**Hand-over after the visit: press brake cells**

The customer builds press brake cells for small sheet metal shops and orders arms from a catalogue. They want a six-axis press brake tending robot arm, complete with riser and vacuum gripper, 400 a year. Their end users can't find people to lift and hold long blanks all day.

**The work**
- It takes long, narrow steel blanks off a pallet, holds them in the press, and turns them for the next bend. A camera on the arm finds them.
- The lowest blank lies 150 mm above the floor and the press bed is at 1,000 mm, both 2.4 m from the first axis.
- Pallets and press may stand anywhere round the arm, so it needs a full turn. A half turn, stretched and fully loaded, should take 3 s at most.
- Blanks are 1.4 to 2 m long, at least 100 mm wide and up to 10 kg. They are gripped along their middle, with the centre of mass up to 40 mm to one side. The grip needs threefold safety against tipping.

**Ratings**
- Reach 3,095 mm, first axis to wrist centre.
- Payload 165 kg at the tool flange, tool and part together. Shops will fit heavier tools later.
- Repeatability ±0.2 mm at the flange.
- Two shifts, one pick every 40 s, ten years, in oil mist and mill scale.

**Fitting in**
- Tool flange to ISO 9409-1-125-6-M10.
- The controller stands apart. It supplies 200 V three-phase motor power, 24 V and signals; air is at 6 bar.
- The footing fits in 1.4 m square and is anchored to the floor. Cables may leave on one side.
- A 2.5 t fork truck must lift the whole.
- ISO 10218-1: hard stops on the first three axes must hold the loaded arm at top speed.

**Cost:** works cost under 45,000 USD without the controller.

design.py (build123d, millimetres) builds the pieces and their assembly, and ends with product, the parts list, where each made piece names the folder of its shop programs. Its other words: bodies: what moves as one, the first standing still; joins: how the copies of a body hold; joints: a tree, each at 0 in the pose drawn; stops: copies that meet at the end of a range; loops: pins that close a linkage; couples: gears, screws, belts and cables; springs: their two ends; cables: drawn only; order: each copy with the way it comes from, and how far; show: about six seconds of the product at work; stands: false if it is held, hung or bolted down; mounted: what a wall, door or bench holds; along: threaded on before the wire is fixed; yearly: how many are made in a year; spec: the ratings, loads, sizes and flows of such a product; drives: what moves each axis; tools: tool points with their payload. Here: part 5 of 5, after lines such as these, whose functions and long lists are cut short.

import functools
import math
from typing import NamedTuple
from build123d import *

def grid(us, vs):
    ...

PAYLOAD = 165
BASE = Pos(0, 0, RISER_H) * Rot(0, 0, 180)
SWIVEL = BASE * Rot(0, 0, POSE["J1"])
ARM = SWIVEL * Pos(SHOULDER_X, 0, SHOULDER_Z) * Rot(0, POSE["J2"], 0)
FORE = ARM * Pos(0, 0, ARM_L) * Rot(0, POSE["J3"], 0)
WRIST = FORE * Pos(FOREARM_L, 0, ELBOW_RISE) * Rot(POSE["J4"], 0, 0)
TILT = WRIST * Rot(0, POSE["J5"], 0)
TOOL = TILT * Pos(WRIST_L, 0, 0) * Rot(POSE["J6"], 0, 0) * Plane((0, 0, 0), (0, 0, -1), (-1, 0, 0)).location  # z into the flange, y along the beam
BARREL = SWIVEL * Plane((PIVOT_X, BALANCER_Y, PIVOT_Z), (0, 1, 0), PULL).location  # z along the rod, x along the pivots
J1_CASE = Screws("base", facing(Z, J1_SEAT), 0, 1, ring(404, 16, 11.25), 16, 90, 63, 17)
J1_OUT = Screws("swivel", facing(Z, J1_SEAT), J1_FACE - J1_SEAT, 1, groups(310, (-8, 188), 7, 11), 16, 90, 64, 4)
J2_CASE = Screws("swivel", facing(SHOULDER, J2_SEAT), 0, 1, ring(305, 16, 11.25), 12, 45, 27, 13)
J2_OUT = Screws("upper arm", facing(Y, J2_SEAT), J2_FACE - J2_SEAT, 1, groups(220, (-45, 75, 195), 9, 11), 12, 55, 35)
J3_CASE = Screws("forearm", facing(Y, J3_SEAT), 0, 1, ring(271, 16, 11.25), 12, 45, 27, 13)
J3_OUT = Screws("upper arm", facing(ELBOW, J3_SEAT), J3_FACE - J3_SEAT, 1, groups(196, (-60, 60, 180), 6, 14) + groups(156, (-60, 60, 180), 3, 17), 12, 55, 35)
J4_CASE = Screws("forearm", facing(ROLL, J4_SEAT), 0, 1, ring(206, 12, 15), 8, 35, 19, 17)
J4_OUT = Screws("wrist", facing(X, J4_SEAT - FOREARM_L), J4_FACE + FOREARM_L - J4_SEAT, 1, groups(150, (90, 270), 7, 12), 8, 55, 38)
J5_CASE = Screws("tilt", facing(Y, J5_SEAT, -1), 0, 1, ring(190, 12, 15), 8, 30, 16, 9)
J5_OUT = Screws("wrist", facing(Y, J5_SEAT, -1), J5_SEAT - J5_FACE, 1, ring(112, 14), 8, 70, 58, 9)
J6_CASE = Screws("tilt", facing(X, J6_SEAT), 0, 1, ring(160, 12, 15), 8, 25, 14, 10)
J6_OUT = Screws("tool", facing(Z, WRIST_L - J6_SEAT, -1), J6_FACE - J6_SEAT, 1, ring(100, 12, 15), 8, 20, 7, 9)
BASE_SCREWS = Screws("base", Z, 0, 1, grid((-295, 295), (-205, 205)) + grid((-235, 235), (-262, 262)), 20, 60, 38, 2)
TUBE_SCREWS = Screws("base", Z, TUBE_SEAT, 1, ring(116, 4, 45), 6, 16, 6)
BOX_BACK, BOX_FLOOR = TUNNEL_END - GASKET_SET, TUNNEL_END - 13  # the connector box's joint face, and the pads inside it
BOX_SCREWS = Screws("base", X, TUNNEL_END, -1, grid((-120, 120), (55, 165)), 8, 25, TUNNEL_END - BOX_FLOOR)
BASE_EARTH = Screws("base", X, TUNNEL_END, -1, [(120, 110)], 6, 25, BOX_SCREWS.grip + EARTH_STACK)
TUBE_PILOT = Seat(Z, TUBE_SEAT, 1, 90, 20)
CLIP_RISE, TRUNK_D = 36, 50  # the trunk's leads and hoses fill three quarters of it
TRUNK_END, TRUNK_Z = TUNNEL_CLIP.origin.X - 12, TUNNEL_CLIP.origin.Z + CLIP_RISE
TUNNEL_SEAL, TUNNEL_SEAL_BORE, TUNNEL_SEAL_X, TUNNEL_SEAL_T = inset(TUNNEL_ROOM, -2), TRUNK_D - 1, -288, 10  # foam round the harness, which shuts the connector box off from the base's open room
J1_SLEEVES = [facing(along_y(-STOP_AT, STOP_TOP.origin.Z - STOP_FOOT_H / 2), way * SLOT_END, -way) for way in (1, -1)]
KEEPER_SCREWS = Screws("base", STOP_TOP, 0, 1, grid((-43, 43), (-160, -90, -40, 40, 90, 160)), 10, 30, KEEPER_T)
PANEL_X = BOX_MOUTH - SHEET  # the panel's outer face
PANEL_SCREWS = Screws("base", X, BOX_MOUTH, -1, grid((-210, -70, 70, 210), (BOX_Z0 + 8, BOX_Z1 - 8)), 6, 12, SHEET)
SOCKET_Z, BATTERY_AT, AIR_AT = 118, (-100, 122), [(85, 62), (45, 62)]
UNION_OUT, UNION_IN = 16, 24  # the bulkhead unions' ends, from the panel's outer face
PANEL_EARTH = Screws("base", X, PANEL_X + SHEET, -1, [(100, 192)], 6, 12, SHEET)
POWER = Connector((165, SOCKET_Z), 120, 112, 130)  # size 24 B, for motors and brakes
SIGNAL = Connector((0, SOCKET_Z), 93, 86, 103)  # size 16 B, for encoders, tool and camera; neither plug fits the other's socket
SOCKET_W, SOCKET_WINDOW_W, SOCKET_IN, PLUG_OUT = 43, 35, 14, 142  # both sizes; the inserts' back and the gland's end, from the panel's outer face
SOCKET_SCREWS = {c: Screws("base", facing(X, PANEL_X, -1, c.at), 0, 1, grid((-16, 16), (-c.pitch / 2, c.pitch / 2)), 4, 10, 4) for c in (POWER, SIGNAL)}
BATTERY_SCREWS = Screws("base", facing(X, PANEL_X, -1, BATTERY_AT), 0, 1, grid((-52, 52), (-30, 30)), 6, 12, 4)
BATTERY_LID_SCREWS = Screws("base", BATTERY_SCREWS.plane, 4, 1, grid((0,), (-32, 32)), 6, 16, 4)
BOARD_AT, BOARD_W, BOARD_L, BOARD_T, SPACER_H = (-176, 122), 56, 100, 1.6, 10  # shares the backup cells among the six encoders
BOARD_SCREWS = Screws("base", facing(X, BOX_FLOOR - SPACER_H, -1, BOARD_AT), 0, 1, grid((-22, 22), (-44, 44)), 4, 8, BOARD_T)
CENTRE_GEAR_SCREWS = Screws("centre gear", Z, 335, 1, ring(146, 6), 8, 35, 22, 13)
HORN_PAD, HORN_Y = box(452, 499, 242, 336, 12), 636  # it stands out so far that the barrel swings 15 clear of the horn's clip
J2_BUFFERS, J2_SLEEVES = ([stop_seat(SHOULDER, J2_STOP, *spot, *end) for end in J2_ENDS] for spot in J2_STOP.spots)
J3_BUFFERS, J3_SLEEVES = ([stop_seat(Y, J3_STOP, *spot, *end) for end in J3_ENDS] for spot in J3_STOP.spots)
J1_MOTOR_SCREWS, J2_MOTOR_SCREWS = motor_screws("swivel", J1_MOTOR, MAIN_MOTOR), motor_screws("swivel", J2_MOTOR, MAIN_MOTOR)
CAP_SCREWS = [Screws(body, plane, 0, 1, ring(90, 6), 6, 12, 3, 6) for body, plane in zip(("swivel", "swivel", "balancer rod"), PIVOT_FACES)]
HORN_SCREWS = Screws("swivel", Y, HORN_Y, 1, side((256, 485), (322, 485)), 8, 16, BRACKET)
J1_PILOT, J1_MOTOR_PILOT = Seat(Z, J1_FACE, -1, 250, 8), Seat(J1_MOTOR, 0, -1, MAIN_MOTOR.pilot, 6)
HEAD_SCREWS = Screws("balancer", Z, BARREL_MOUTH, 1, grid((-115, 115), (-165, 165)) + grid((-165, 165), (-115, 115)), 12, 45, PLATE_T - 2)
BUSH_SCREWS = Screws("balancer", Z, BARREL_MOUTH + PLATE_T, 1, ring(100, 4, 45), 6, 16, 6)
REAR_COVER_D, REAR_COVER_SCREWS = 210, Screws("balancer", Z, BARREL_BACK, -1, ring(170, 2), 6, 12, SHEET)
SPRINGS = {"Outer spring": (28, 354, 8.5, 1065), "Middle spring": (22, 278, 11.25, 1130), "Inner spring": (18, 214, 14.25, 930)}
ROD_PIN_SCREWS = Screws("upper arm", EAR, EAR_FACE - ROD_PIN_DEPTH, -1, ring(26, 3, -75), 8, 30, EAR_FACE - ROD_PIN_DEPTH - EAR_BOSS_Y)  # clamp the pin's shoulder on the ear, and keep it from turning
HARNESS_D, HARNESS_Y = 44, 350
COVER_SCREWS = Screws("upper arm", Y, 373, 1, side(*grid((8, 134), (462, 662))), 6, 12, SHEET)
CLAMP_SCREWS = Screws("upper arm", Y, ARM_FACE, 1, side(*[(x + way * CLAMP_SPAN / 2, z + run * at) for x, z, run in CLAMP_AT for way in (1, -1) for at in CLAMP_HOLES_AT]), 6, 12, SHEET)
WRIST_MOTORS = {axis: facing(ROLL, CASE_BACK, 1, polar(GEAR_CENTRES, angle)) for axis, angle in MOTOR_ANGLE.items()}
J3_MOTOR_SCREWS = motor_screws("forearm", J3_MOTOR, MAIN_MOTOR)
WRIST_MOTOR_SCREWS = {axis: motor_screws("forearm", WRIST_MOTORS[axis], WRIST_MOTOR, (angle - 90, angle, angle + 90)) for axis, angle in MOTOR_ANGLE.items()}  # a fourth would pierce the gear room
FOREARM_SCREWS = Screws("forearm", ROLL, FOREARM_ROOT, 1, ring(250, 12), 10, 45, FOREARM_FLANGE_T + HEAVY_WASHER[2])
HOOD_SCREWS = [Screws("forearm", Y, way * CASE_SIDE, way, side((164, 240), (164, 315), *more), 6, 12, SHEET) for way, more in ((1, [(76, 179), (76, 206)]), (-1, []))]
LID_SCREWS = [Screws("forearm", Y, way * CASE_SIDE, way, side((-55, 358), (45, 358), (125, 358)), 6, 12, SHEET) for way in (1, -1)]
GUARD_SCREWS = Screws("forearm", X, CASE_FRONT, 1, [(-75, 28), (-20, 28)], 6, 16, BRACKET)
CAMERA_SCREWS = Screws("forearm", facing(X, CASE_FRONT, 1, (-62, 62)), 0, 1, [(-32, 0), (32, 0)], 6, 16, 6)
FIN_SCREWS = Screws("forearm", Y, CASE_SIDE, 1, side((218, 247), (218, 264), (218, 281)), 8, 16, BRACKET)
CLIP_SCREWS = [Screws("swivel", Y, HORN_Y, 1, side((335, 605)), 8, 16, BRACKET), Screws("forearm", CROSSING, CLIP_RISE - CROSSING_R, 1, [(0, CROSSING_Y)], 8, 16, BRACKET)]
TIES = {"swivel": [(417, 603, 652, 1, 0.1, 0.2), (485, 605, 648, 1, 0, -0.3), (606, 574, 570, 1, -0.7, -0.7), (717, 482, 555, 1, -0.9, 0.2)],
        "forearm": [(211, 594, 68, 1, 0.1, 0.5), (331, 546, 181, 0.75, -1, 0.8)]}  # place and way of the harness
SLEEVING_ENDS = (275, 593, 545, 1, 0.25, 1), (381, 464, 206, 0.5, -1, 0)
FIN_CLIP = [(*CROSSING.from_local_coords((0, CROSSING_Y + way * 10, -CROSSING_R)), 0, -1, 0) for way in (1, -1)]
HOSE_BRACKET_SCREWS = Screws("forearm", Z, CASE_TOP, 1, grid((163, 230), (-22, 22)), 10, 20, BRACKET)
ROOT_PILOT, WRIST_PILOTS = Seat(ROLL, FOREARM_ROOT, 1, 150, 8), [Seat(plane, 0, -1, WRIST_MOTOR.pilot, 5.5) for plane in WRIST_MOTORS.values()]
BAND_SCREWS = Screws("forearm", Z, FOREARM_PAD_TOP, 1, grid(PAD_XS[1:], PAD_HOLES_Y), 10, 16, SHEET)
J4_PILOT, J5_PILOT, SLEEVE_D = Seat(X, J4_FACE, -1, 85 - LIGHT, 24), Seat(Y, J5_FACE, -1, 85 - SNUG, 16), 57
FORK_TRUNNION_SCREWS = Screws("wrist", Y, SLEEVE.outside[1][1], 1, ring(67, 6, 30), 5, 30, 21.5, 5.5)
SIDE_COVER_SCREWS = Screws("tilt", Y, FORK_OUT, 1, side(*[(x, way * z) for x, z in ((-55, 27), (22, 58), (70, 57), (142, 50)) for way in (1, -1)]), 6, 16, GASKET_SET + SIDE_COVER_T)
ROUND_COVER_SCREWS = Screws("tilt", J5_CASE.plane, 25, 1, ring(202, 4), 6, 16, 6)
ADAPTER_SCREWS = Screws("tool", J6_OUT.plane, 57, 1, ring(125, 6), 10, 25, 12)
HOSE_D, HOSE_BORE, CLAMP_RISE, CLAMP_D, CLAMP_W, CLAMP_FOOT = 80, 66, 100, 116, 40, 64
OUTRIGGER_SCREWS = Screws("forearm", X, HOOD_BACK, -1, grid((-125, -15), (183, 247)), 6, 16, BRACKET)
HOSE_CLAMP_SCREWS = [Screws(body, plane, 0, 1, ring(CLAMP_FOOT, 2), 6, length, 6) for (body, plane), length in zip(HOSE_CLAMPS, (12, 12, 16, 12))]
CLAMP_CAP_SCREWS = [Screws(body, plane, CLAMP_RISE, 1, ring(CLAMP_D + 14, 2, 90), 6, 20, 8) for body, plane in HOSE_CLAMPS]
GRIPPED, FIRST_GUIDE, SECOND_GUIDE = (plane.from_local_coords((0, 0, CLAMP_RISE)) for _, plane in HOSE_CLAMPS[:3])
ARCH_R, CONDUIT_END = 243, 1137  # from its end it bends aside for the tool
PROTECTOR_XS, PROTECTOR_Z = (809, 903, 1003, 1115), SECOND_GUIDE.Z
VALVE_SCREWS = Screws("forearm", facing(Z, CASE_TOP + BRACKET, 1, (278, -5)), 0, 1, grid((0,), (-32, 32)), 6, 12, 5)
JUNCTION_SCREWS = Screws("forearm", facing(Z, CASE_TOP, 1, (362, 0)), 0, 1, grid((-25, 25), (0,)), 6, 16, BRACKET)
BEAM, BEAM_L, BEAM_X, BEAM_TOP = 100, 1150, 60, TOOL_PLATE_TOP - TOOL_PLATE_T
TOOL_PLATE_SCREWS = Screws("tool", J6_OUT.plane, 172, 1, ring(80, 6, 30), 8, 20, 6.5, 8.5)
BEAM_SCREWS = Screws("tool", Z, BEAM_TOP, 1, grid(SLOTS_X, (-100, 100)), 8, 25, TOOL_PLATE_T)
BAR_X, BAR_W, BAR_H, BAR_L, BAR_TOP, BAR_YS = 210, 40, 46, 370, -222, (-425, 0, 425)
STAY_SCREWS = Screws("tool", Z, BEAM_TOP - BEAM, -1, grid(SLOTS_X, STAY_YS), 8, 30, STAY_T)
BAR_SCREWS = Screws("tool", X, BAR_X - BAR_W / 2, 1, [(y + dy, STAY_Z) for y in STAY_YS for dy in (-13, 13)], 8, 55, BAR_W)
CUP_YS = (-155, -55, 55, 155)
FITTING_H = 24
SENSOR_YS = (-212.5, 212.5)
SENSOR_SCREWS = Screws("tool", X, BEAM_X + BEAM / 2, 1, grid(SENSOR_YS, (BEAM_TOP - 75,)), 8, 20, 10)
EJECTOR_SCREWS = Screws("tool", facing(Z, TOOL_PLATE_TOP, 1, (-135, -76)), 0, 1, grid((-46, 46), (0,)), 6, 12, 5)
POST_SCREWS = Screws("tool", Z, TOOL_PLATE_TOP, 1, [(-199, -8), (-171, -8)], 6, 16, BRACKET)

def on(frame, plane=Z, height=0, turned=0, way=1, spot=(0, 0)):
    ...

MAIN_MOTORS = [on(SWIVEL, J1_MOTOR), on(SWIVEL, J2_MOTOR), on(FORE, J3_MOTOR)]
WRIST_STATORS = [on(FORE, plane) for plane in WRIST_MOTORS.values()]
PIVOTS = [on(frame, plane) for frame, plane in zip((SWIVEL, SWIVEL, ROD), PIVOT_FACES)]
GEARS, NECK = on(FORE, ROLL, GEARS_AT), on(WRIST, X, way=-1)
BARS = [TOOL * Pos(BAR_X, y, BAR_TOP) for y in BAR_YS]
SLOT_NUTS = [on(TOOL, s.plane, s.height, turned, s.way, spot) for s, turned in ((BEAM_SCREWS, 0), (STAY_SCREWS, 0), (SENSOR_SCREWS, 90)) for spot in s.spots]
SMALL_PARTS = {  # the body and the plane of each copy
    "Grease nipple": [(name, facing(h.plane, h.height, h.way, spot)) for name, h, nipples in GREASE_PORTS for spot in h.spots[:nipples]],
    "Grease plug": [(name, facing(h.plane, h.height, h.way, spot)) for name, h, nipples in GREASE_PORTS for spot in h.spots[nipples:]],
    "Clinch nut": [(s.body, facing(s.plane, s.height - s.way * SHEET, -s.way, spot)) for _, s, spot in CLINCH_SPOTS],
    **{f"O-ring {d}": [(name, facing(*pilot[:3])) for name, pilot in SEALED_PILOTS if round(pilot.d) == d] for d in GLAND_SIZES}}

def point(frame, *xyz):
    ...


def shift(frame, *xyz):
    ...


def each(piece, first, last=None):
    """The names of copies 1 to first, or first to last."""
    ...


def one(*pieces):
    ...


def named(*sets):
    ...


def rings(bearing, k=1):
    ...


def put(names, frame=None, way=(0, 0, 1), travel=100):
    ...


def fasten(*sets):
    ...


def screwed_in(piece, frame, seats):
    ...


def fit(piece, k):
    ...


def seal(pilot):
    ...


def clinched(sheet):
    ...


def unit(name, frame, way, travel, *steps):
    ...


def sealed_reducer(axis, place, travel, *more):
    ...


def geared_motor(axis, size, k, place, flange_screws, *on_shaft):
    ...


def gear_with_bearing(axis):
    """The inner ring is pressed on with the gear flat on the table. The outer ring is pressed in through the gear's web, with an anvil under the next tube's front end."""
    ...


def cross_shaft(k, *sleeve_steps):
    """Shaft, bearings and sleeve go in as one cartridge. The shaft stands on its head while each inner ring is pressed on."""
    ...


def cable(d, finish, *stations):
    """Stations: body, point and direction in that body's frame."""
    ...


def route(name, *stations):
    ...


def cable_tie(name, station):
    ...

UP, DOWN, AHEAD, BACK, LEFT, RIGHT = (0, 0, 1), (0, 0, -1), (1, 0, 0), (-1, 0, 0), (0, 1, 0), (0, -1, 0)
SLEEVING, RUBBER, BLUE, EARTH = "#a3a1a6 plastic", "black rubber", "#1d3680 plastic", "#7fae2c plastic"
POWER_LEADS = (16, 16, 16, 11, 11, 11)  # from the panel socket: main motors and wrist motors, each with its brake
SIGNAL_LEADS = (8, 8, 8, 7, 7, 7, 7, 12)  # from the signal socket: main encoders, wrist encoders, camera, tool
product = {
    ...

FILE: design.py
    # Supplies, all from the controller's cabinet (left out) through two cables and their plugs on the connector panel; its stop chain cuts the amplifiers and drops the brakes.
    # Power cable, screened, to the panel socket, with an earth core of 6 mm2 on the frame's leading contact:
    #   motor power, 200 V three-phase, one amplifier an axis, U, V, W and earth each: J1 to J3 27 A rated, 68 A peak, 6 mm2, 12 contacts; J4 to J6 11 A rated, 35 A peak, 2.5 mm2, 12 contacts
    #   brakes, 24 V, 1.3 A each, from the brake outputs, 0.75 mm2, 12 contacts; on from the socket in each motor's power cable
    # Signal cable, screened, to the signal socket, whose screws bond it to the earthed panel:
    #   encoders, 5 V, 0.3 A each, and their serial lines to the amplifiers: 5 V, 0 V, a twisted pair and its screen each, 30 contacts
    #   tool, 24 V, 2 A, 16 signals and earth, 0.5 mm2, 19 contacts: camera, valve island, and through the junction box and the conduit the ejector and both part sensors; air at 6 bar beside it
    #   camera's Ethernet, four pairs, 8 contacts
    # Through neither plug: 6 V from the four cells, by way of the backup board, keeps the encoders' counts, so the cells are changed with the controller on.
    # The main harness is a sleeved bundle of these leads and the air hoses, drawn as one cable with branches
    "cables": [
        cable(32, RUBBER, *route("base", (-585, *POWER.at, -1, 0, 0), (-648, 140, 35, 0, -0.5, -1), (-520, 40, -95, 1, -1, -0.9), (-425, -200, -230, 0.5, -1, -0.8), (-325, -330, -700, 0, 0, -1))),  # power, from the cabinet
        cable(25, RUBBER, *route("base", (PANEL_X - PLUG_OUT, *SIGNAL.at, -1, 0, 0), (-670, -50, 50, 0, -0.8, -1), (-580, -170, -55, 1, -0.9, -0.8), (-435, -305, -205, 0.6, -0.5, -1), (-350, -370, -700, 0, 0, -1))),  # signals, from the cabinet
        *[cable(10, "#b5404a plastic", *route("base", (PANEL_X - UNION_OUT, y, z, -1, 0, 0), (-480 - y * 0.8, y, 0, 0, 0, -1), (-468, y - 70, -110, 0.5, -1, -0.7), (-385, -250, y - 230, 0.7, -1, -0.5), (-190 - y, -400, -700, 0, 0, -1))) for y, z in AIR_AT],  # air
        *[cable(10, BLUE, *route("base", (PANEL_X + UNION_IN, y, z, 1, 0, 0), (TRUNK_END, y / 6, 70, 1, -0.3, 0))) for y, z in AIR_AT],  # unions to the main harness
        cable(5, EARTH, *route("base", (PANEL_X + 14, 176, 95, 1, 0, 0), (-398, 178, 105, 1, -0.3, 0.2), (BOX_FLOOR - 3.5, 146.5, 110, 0, -1, 0))),  # earth of base and box
        cable(5, EARTH, *route("base", (PANEL_X + 14, 170, 160, 1, 0, 0), (-412, 166, 180, 0, -0.6, 1), (PANEL_X + 6.5, 126.5, 192, 0, -1, 0))),  # earth of the panel
        *[cable(d, RUBBER, *route("base", (PANEL_X + SOCKET_IN, 157, 70 + 16 * k, 0.7, -1, 0), (-366, 76, 62 + 14 * k, 0.8, -1, -0.1 * k), (TRUNK_END, 6, TRUNK_Z, 1, -0.5, 0)))
          for k, d in enumerate(POWER_LEADS)],  # panel socket to the main harness
        *[cable(d, RUBBER, *route("base", (PANEL_X + SOCKET_IN, SIGNAL.at[0] + dy, SOCKET_Z + dz, 1, 0, 0), (TRUNK_END, dy, TRUNK_Z + dz / 2, 1, 0, 0)))
          for d, (dz, dy) in zip(SIGNAL_LEADS, grid((-27, -9, 9, 27), (-7, 7)))],  # signal socket to the main harness
        cable(4, RUBBER, *route("base", (-428, -139, 135, 0, -1, 0), (-418, -170, 152, 0.7, -0.4, 0.6), (-394, BOARD_AT[0], 160, 1, 0, 0))),  # backup cells to the board, two cores
        cable(6, RUBBER, *route("base", (-394, BOARD_AT[0], 100, -1, 0, 0), (-418, -164, 72, 0, 1, -1), (-400, -85, 64, 0.5, 1, 0), (TRUNK_END, -10, TRUNK_Z, 1, 0.3, 0))),  # board to the main harness, six pairs
        cable(TRUNK_D, RUBBER, *route("base", (TRUNK_END, 0, TRUNK_Z, 1, 0, 0), (TUNNEL_SEAL_X + TUNNEL_SEAL_T, 0, TRUNK_Z, 1, 0, 0), (-150, 0, 52, 1, 0, 0), (0, 0, 202, 0, 0, 1)),
              *route("swivel", (0, 0, 425, 0, 0, 1), (-155, 0, 580, -1, 0, 0), (-305, 135, 500, 0, 1, -0.55), (-140, 270, 421, 1, 0, 0), (-118, 270, 421, 1, 0, 0))),  # up through J1: 1.3 m between its clips take the twist, 140 degrees a metre
        cable(16, RUBBER, *route("swivel", (-118, 258, 428, 1, 0, 0), (50, 125, 470, 0.2, -1, 0.4), (45, 10, 620, -0.2, -0.5, 1), (-42, -88, 690, -0.5, -1, 0))),  # J1 motor and brake
        cable(8, RUBBER, *route("swivel", (-118, 252, 418, 1, 0, 0), (30, 125, 480, 0.2, -1, 0.5), (0, 10, 650, -0.5, -0.5, 1), (-100, -95, 700, -0.3, -1, 0), (-62, -144, 700, 1, 0, 0))),  # J1 encoder
        cable(16, RUBBER, *route("swivel", (-118, 262, 410, 1, 0, 0), (80, 125, 440, 0.2, -1, 0.3), (125, -50, 540, 0.7, -1, 0.3), (260, -205, 560, 1, -0.5, 0), (664, -259, 645, 1, 0, 0.1))),  # J2 motor and brake
        cable(8, RUBBER, *route("swivel", (-118, 270, 404, 1, 0, 0), (98, 125, 425, 0.2, -1, 0.3), (130, -60, 515, 0.6, -1, 0.2), (255, -220, 535, 1, -0.5, 0), (658, -271, 600, 1, 0, 0))),  # J2 encoder
        cable(HARNESS_D - 2, RUBBER, *route("swivel", (-118, 274, 421, 1, 0, 0), (77, 405, 411, 0.7, 1, 0.05), (231, 578, 503, 1, 0.4, 0.95), SLEEVING_ENDS[0])),  # under the balancer
        cable(HARNESS_D, SLEEVING, *route("swivel", SLEEVING_ENDS[0], (328, HORN_Y - CLIP_RISE, 598, 1, 0, 1), (342, HORN_Y - CLIP_RISE, 612, 1, 0, 1), *TIES["swivel"]),
              *route("upper arm", (35, HARNESS_Y, 185, 0, 0, 1), (35, HARNESS_Y, 225, 0, 0, 1), (72, HARNESS_Y, 440, 0, 0, 1), (72, HARNESS_Y, 690, 0, 0, 1), (62, HARNESS_Y, 875, 0, 0, 1), (62, HARNESS_Y, 910, 0, 0, 1)),
              *route("forearm", (53, 411, -40, 0, 1, 0.75), *TIES["forearm"], SLEEVING_ENDS[1])),  # to the elbow, in a free loop of 890 outside the upper arm
        cable(HARNESS_D, RUBBER, *route("forearm", SLEEVING_ENDS[1], (412, 403, 201, 0.5, -1, -0.2), *FIN_CLIP)),  # through the fin's clip
        *[cable_tie(name, station) for name in TIES for station in TIES[name]],
        cable(35, RUBBER, *route("forearm", FIN_CLIP[1], (445, 174, 170, 0, -1, -0.3), (250, 25, 46, -1, 0, 0), (160, 25, 46, -1, 0, 0))),
        cable(16, RUBBER, *route("forearm", (160, 25, 46, -1, 0, 0), (112, -40, 40, 0, -1, -0.1), (110, -150, 10, 0, -1, -0.5), (55, -204, -40, -1, 0, -0.5))),  # J3 motor and brake
        cable(8, RUBBER, *route("forearm", (160, 25, 46, -1, 0, 0), (128, -40, 50, 0, -1, 0), (120, -175, 30, -0.2, -1, -0.3), (62, -216, 0, -1, 0, 0))),  # J3 encoder
        cable(26, RUBBER, *route("forearm", (160, 25, 46, -1, 0, 0.4), (40, 30, 150, -1, 0, 0.6))),  # to the wrist motors
        cable(11, RUBBER, *route("forearm", (40, 30, 150, -1, 0, 0.3), (-30, 70, 185, -0.6, 0.7, 0.7), (-42, 104, 245, 0, 0, 1))),  # J4 motor and brake
        cable(7, RUBBER, *route("forearm", (40, 30, 150, -1, 0, 0.3), (-35, 50, 190, -0.6, 0.4, 1), (-48, 68, 243, 0, 0, 1))),  # J4 encoder
        cable(11, RUBBER, *route("forearm", (40, 30, 150, -1, 0, 0.3), (-35, 20, 200, -0.4, -0.4, 1), (-42, -23, 248, 0, -1, 1))),  # J5 motor and brake
        cable(7, RUBBER, *route("forearm", (40, 30, 150, -1, 0, 0.3), (-45, 5, 195, -0.4, -1, 0.5), (-48, -45, 215, 0, -1, 0.4), (-48, -68, 243, 0, 0, 1))),  # J5 encoder
        cable(11, RUBBER, *route("forearm", (40, 30, 150, -1, 0, 0.3), (-20, 25, 135, -1, -0.4, -0.4), (-42, -20, 120, 0, -1, 0))),  # J6 motor and brake
        cable(7, RUBBER, *route("forearm", (40, 30, 150, -1, 0, 0.3), (-40, 20, 110, -0.6, -0.6, -0.6), (-48, -30, 98, 0, -1, 0), (-48, -62, 107, 0, -1, 0.8))),  # J6 encoder
        cable(7, RUBBER, *route("forearm", (270, 25, 40, 1, 0, -1), (400, 0, -50, 1, -0.2, 0), (440, -40, 10, 0, -0.2, 1), (370, -62, 66, -0.3, 0, 1))),  # camera
        cable(7, RUBBER, *route("forearm", (392, -82, 118, 1, 0, 0), (482, -82, 26, 0.7, 0, -1), (580, -95, -8, 1, -0.3, 0.7), (535, -112, 118, -0.7, 0, 1), (415, -105, 300, -0.5, 0.1, 1), (385, -50, 350, 0, 1, 0))),  # its trigger, from the junction box
        cable(12, RUBBER, *route("forearm", (450, 190, 177, 0, -1, 0), (402, 112, 225, -0.3, 0, 1), (378, 110, 295, -0.3, -0.1, 1), (362, 50, 350, 0, -1, 0))),  # junction box
        cable(10, BLUE, *route("forearm", (440, 190, 177, 0, -1, 0), (378, 116, 228, -0.4, 0, 1), (335, 116, 335, -0.3, -0.2, 1), (295, 20, 410, -0.2, -1, 0))),  # air to the valve island
        cable(6, RUBBER, *route("forearm", (362, -50, 350, 0, -1, 0), (335, -85, 380, -0.7, 0, 0.7), (298, -30, 410, 0, 1, 0))),  # its solenoids
        cable(14, RUBBER, *route("forearm", (180, -30, 410, 0, -1, 0), (150, -170, 385, -0.6, -1, -0.6), (-110, -295, 330, -1, -0.2, 0), (GRIPPED.X, GRIPPED.Y, GRIPPED.Z + CLAMP_W, 0, 0, -1))),  # into the conduit
        cable(HOSE_D - 1, "#2b2a28 plastic", *route("forearm", (CONDUIT_END, 0, PROTECTOR_Z, 1, 0, 0)), *route("tool", (-185, 70, 70, 0, 0, -1), (-185, 70, -10, 0, 0, -1))),  # conduit to the tool; as with any outside hose, the cell's program keeps the wrist from winding it up
        *[cable(8, finish, *route("tool", (x, 70, -10, 0, 0, -1), (x + 35, 35, -75, 0.7, -1, -0.3), (x + 60, -38, -80, 0, -1, 0))) for x, finish in ((-195, "#d8cf58 plastic"), (-175, BLUE))],  # to the ejector
        *[cable(10, BLUE, *route("tool", (-96, -60 - 14 * k, z, 1, 0, 0), (20, -85 - 12 * k, z, 1, 0, 0), *stations, (BAR_X, y, BAR_TOP + FITTING_H, 0, 0, -1)))
          for k, (y, z, stations) in enumerate(((BAR_YS[2], -62, [(125, 30, -70, 0.2, 1, -0.1), (185, 350, -135, 0.2, 1, -0.2)]), (BAR_YS[1], -80, [(170, -40, -110, 1, 0.7, -0.7)]),
                                               (BAR_YS[0], -98, [(130, -190, -110, 0.4, -1, -0.1), (190, -360, -140, 0.3, -1, -0.3)])))],  # vacuum to the bars
        *[cable(6, "#e6d53a plastic", *route("tool", (-96, -45, -60 - 8 * way, 1, 0.2, 0), (-68, 35 * way - 20, -50, 0.5, way, 0), (0, way * 78, -45, 1, way * 0.3, 0), (150, y * 0.8, -125, 1, way * 0.6, -0.3), (216, y, BEAM_TOP - 88, 0, 0, -1)))
          for way, y in zip((-1, 1), SENSOR_YS)],  # part sensors
    ],
    "order": [
        put("Floor plate-1"), put("Riser shell-1", BASE), put("Riser top-1", BASE), put("Mounting plate-1", BASE),
        put(one("Base dowel", "Base diamond pin"), BASE), *unit("base", BASE, UP, 100, put("Base-1"), put("Tunnel seal-1", BASE, BACK), {"put": ["Trunk clip-1"], "path": [shift(BASE, 0, 0, 15), shift(BASE, -120, 0, 0)]}), *fasten(BASE_SCREWS),
        *[{"put": [sleeve], "path": [shift(on(BASE, plane), 0, 0, 15), shift(BASE, 0, 0, 60)]} for sleeve, plane in zip(each("J1 crush sleeve", 2), J1_SLEEVES)],
        put("Stop pin-1", BASE), put("Stop keeper-1", BASE), *fasten(KEEPER_SCREWS), seal(TUBE_PILOT), put("Cable tube-1", BASE), *fasten(TUBE_SCREWS),
        *sealed_reducer("J1", on(BASE, J1_CASE.plane), 250), *fasten(J1_CASE), put("Centre gear-1", BASE), *fasten(CENTRE_GEAR_SCREWS), put(rings("Centre"), BASE),
        *unit("swivel", BASE, UP, 200, put("Swivel-1"), seal(J1_PILOT)), *fasten(J1_OUT), put("Tube seal-1", BASE), put("Edge bush-1", BASE), put("Trunk clip-2", BASE), seal(J1_MOTOR_PILOT),
        *geared_motor("J1", "Main", 1, MAIN_MOTORS[0], J1_MOTOR_SCREWS, "Swivel pinion-1", "Swivel pinion washer-1"),
        *screwed_in("J2 stop buffer", SWIVEL, J2_BUFFERS), *screwed_in("J2 crush sleeve", SWIVEL, J2_SLEEVES), put("Input seal-1", SWIVEL, RIGHT),
        *sealed_reducer("J2", on(SWIVEL, J2_CASE.plane), 100), *fasten(J2_CASE),
        put("Upper arm-1", ARM, LEFT, 150), *fasten(J2_OUT),  # the J2 and J3 carriers' faces take flange sealant
        *geared_motor("J2", "Main", 2, MAIN_MOTORS[1], J2_MOTOR_SCREWS, "J2 reducer input-1"),
        *unit("balancer", SWIVEL, UP, 600,
              put("Balancer front plate-1"), put("Guide bush-1", BARREL, UP, 120), *fasten(BUSH_SCREWS), put("Balancer rod-1", BARREL, DOWN, 350), put("Rod wiper-1", BARREL, UP, 250),
              put("Rod eye-1", BARREL), put("Rod eye seal-1", PIVOTS[2], UP, 60),
              put(one(*SPRINGS), BARREL, DOWN, 650), put("Spring disc-1", BARREL, DOWN), put("Rod nut-1", BARREL, DOWN), put("Balancer barrel-1", BARREL, DOWN, 700),
              *fasten(HEAD_SCREWS), put("Balancer rear cover-1", BARREL, DOWN), *fasten(REAR_COVER_SCREWS), *[put(rings("Pivot", k), PIVOTS[k - 1], UP, 50) for k in (1, 2)]),
        *[step for k, place in enumerate(PIVOTS[:2], 1) for step in (*unit(f"pivot pin {k}", place, UP, 120, put(f"Pivot pin-{k}"), put(f"Shim 40-{k}", place, DOWN)), *fasten(CAP_SCREWS[k - 1]))],
        *unit("rod pin", PIVOTS[2], UP, 140, put("Rod pin-1"), put(rings("Rod eye"), PIVOTS[2], DOWN, 140)), *fasten(ROD_PIN_SCREWS), put("Bearing cap-1", PIVOTS[2], UP, 20), *fasten(CAP_SCREWS[2]),
        *unit("elbow", FORE, RIGHT, 200,
              put("Elbow housing-1"), *screwed_in("J3 stop buffer", FORE, J3_BUFFERS), *screwed_in("J3 crush sleeve", FORE, J3_SLEEVES), put("Input seal-2", FORE, RIGHT),
              *sealed_reducer("J3", on(FORE, J3_CASE.plane), 100), *fasten(J3_CASE)),
        *fasten(J3_OUT), *geared_motor("J3", "Main", 3, MAIN_MOTORS[2], J3_MOTOR_SCREWS, "J3 reducer input-1"),
        *[seal(pilot) for pilot in (ROOT_PILOT, *WRIST_PILOTS)],
        *unit("forearm", FORE, AHEAD, 120,
              put("Forearm-1"), put("J4 drive tube-1", FORE, AHEAD, 800), put("J4 input seal-1", FORE, AHEAD), put("Forearm seal-1", FORE, BACK),  # back first, over a fitting sleeve
              put(rings("J4 tube"), FORE, BACK), put("J4 gear-1", FORE, BACK), put("Circlip 65-1", FORE, BACK),
              *gear_with_bearing("J5"), put("J5 drive tube-1", FORE, AHEAD, 850), put("Circlip 45-1", FORE, BACK), put("J5 tube seal-1", FORE, AHEAD, 120),
              *gear_with_bearing("J6"), put("J6 drive tube-1", FORE, AHEAD, 900), put("Circlip 25-1", FORE, BACK), put("J6 tube seal-1", FORE, AHEAD, 210), put(rings("Tail"), FORE, BACK)),
        *[{"put": [f"Forearm washer-{k}"], "path": [shift(FORE, 20, 0, 0), shift(FORE, 0, *spot)]} for k, spot in enumerate(FOREARM_SCREWS.spots, 1)], put(named(FOREARM_SCREWS), FORE, AHEAD, 1000),
        *[step for k, (axis, pinion) in enumerate(zip(WRIST_MOTORS, ("End pinion-1", "Middle pinion-1", "End pinion-2")), 1)
          for step in geared_motor(axis, "Wrist", k, WRIST_STATORS[k - 1], WRIST_MOTOR_SCREWS[axis], pinion, f"Pinion washer-{k}")],
        *sealed_reducer("J4", on(FORE, J4_CASE.plane), 280), *fasten(J4_CASE),
        *unit("wrist body", WRIST, AHEAD, 220,
              put("Wrist body-1"),
              *unit("wrist input shafts", NECK, UP, 250,
                    put("Hollow mitre shaft-1"), put("Shim 50-1", NECK, UP, 200), put(rings("Neck front"), NECK, UP, 200),
                    *unit("inner input shaft", NECK, DOWN, 100, put("Input mitre shaft-1"), put("Shim 20-1", NECK), put(rings("Mitre"), NECK), put("Circlip 20-1", NECK),
                          put("Circlip 20-5", NECK), put(rings("Steady"), NECK))),
              put(rings("Neck rear"), NECK), put("Circlip 45-2", NECK), seal(J4_PILOT), seal(J5_PILOT)),
        *[{"put": named(J4_OUT)[first:first + 7], "path": [shift(WRIST, 60, 0, 0), shift(WRIST, 0, 0, aside)]} for first, aside in ((0, 100), (7, -100))],
        put("Tilting housing-1", TILT, AHEAD, 220),
        *sealed_reducer("J5", on(TILT, J5_CASE.plane), 100, put("J5 mitre gear-1", WRIST, LEFT), put("Circlip 25-2", WRIST, LEFT)), *fasten(J5_OUT),
        put("Fork seal-1", WRIST, LEFT), *cross_shaft(1, *unit("fork trunnion", WRIST, LEFT, 100, put("Fork trunnion-1"), put(rings("Fork"), WRIST, RIGHT))), *fasten(FORK_TRUNNION_SCREWS),
        *cross_shaft(2, put("Bearing sleeve-1", WRIST, LEFT)),
        *fasten(J5_CASE), put("J5 O-ring-2", WRIST, RIGHT), put("Wrist round cover-1", WRIST, RIGHT), *fasten(ROUND_COVER_SCREWS),  # once the fork bearing has centred the housing
        put("Side gear-1", WRIST, LEFT), put("Side gear-2", WRIST, LEFT), put(each("Circlip 20", 2, 3), WRIST, LEFT), put("Side cover gasket-1", WRIST, LEFT), put("Wrist side cover-1", WRIST, LEFT), *fasten(SIDE_COVER_SCREWS),
        *sealed_reducer("J6", on(TILT, J6_CASE.plane), 100, put("J6 mitre gear-1", TILT, BACK), put("Circlip 20-4", TILT, BACK)), *fasten(J6_CASE),
        put("Tool flange-1", TOOL, DOWN), *fasten(J6_OUT),
        *[fit(piece, k) for piece in ("Grease nipple", "Grease plug") for k in range(len(SMALL_PARTS[piece]))],  # greased with the outlets open
        put("Box gasket-1", BASE, BACK), put("Connector box-1", BASE, BACK), *fasten(BOX_SCREWS), put("Earth washer-1", BASE, BACK), put(one("Earth lug", "Earth lug sleeve"), BASE, BACK), *fasten(BASE_EARTH),
        put(each("Board spacer", 4), BASE, BACK), put("Backup board-1", BASE, BACK), *fasten(BOARD_SCREWS), put("Panel gasket-1", BASE, BACK),
        *unit("connector panel", BASE, BACK, 100, *clinched("Connector panel"), put(each("Bulkhead union", 2), BASE, BACK), put(each("Bulkhead nut", 2), BASE, AHEAD),
              *fasten(PANEL_EARTH), put("Earth washer-2", BASE, AHEAD), put(["Earth lug-2", "Earth lug sleeve-2"], BASE, AHEAD), put("Earth nut-1", BASE, AHEAD)), *fasten(PANEL_SCREWS),
        put(one("Panel socket", "Cable plug"), BASE, BACK), put(one("Signal socket", "Signal plug"), BASE, BACK), *fasten(*SOCKET_SCREWS.values()), put("Battery case-1", BASE, BACK), *fasten(BATTERY_SCREWS),
        put(each("Backup cell", 4), BASE, BACK), put("Battery lid-1", BASE, BACK), *fasten(BATTERY_LID_SCREWS),

        *unit("harness horn", SWIVEL, LEFT, 100, put("Harness horn-1"), put("Harness clip-1", SWIVEL, RIGHT), *fasten(CLIP_SCREWS[0])), *fasten(HORN_SCREWS),
        put(each("Clamp liner", 2), ARM, LEFT), put(each("Harness clamp", 2), ARM, LEFT), put("Harness cover-1", ARM, LEFT), *fasten(CLAMP_SCREWS, COVER_SCREWS),
        *unit("harness fin", FORE, LEFT, 100, put("Harness fin-1"), put("Harness clip-2", FORE, AHEAD), *fasten(CLIP_SCREWS[1])), put("Motor guard-1", FORE, AHEAD), *fasten(FIN_SCREWS, GUARD_SCREWS),
        put("Camera-1", FORE, (1, -1, 0)), *fasten(CAMERA_SCREWS),
        *unit("hood", FORE, BACK, 300, *clinched("Motor hood"), *unit("hood lid", FORE, UP, 100, *clinched("Hood lid")), *fasten(*LID_SCREWS)), *fasten(*HOOD_SCREWS),
        *unit("hose bracket", FORE, UP, 100, put("Hose bracket-1"), put("Junction box-1", FORE, DOWN), *fasten(JUNCTION_SCREWS)), *fasten(HOSE_BRACKET_SCREWS),
        put("Valve island-1", FORE), *unit("forearm band", FORE, UP, 200, *clinched("Forearm band")), *fasten(VALVE_SCREWS, BAND_SCREWS),
        put("Hose outrigger-1", FORE, BACK), *fasten(OUTRIGGER_SCREWS), put("Conduit clamp-1", FORE, BACK), put(each("Conduit guide", 2), FORE), *fasten(*HOSE_CLAMP_SCREWS[:3]),
        *unit("conduit", FORE, (-1, 0, 1), 100, put("Conduit-1"), {"put": ["Spring collar-1"], "along": "Conduit-1"}, {"put": ["Return spring-1"], "along": "Conduit-1"}, put(each("Protector ring", 4), FORE, AHEAD, 400)),
        put("Conduit clamp cap-1", FORE, BACK), put(each("Conduit guide cap", 2), FORE), *fasten(*CLAMP_CAP_SCREWS[:3]),
        put("Flange dowel-1", TOOL, DOWN), put("Gripper adapter-1", TOOL, DOWN), *fasten(ADAPTER_SCREWS), put("Flange dowel-2", TOOL, DOWN),
        *unit("gripper plate", TOOL, DOWN, 200, put("Gripper plate-1"), put(one("Vacuum ejector", "Hose post"), TOOL), *fasten(EJECTOR_SCREWS, POST_SCREWS),
              put("Conduit clamp-2", TOOL, LEFT), *fasten(HOSE_CLAMP_SCREWS[3]), put("Conduit clamp cap-2", TOOL, LEFT), *fasten(CLAMP_CAP_SCREWS[3])), *fasten(TOOL_PLATE_SCREWS),
        *unit("gripper beam", TOOL, DOWN, 100,
              put("Gripper beam-1"), put(each("Slot nut", len(SLOT_NUTS)), TOOL, LEFT, BEAM_L + 50), put("Beam end cap-1", TOOL, LEFT), put("Beam end cap-2", TOOL, RIGHT),
              put(each("Gripper stay", 6), TOOL, DOWN), *fasten(STAY_SCREWS),
              *[step for k in (1, 2, 3) for step in unit(f"vacuum bar {k}", TOOL, AHEAD, 100, put(f"Vacuum bar-{k}"), put(f"Gallery plug-{k}", TOOL, LEFT), put(f"Gallery plug-{k + 3}", TOOL, RIGHT),
                                                         *[put([f"Suction cup fitting-{n}", f"Suction cup-{n}"], TOOL, DOWN) for n in range(4 * k - 3, 4 * k + 1)], put(f"Air fitting-{k}", TOOL))],
              *fasten(BAR_SCREWS), put(each("Part sensor", 2), TOOL, AHEAD, 150), *fasten(SENSOR_SCREWS)),
        *fasten(BEAM_SCREWS),
    ],
    "show": [
        {"move": {"J2": -28, "J3": 8, "J5": 20}, "seconds": 1},
        {"move": {"J1": -127, "J2": -38, "J3": 30, "J5": 8, "J6": -37}, "seconds": 1.6},
        {"move": {"J2": -33, "J3": 14, "J5": -26}, "seconds": 0.8},
        {"move": {"J1": -187, "J2": -55, "J3": 5, "J4": 90, "J5": 10, "J6": -127}, "seconds": 1},
        {"move": {"J1": 0, "J2": -28, "J3": 8, "J4": 0, "J5": 20, "J6": 0}, "seconds": 2.3},
        {"move": {"J2": 0, "J3": 0, "J5": 0}, "seconds": 0.8},
    ],
    "stands": False,
    "mounted": ["Floor plate-1"],  # by eight anchors in the floor
    "spec": {
        "grams": 1370000 + 684000 + 45000,
        "watts": 2500,
        "mates": [["Tool flange-1", "PCD 125"]],
        "loads": [{"on": "Tool flange-1", "newtons": round(9.81 * PAYLOAD), "way": list(DOWN), "at": point(TOOL, 0, 0, 0)}],
        "flows": [{"of": "air", "bar": -0.6, "in": point(bar, 0, y, -BAR_H - 2), "out": point(bar, 0, 0, 2), "bore": 4} for bar in BARS[:1] for y in CUP_YS[::3]],  # vacuum, the three bars alike
    },
}
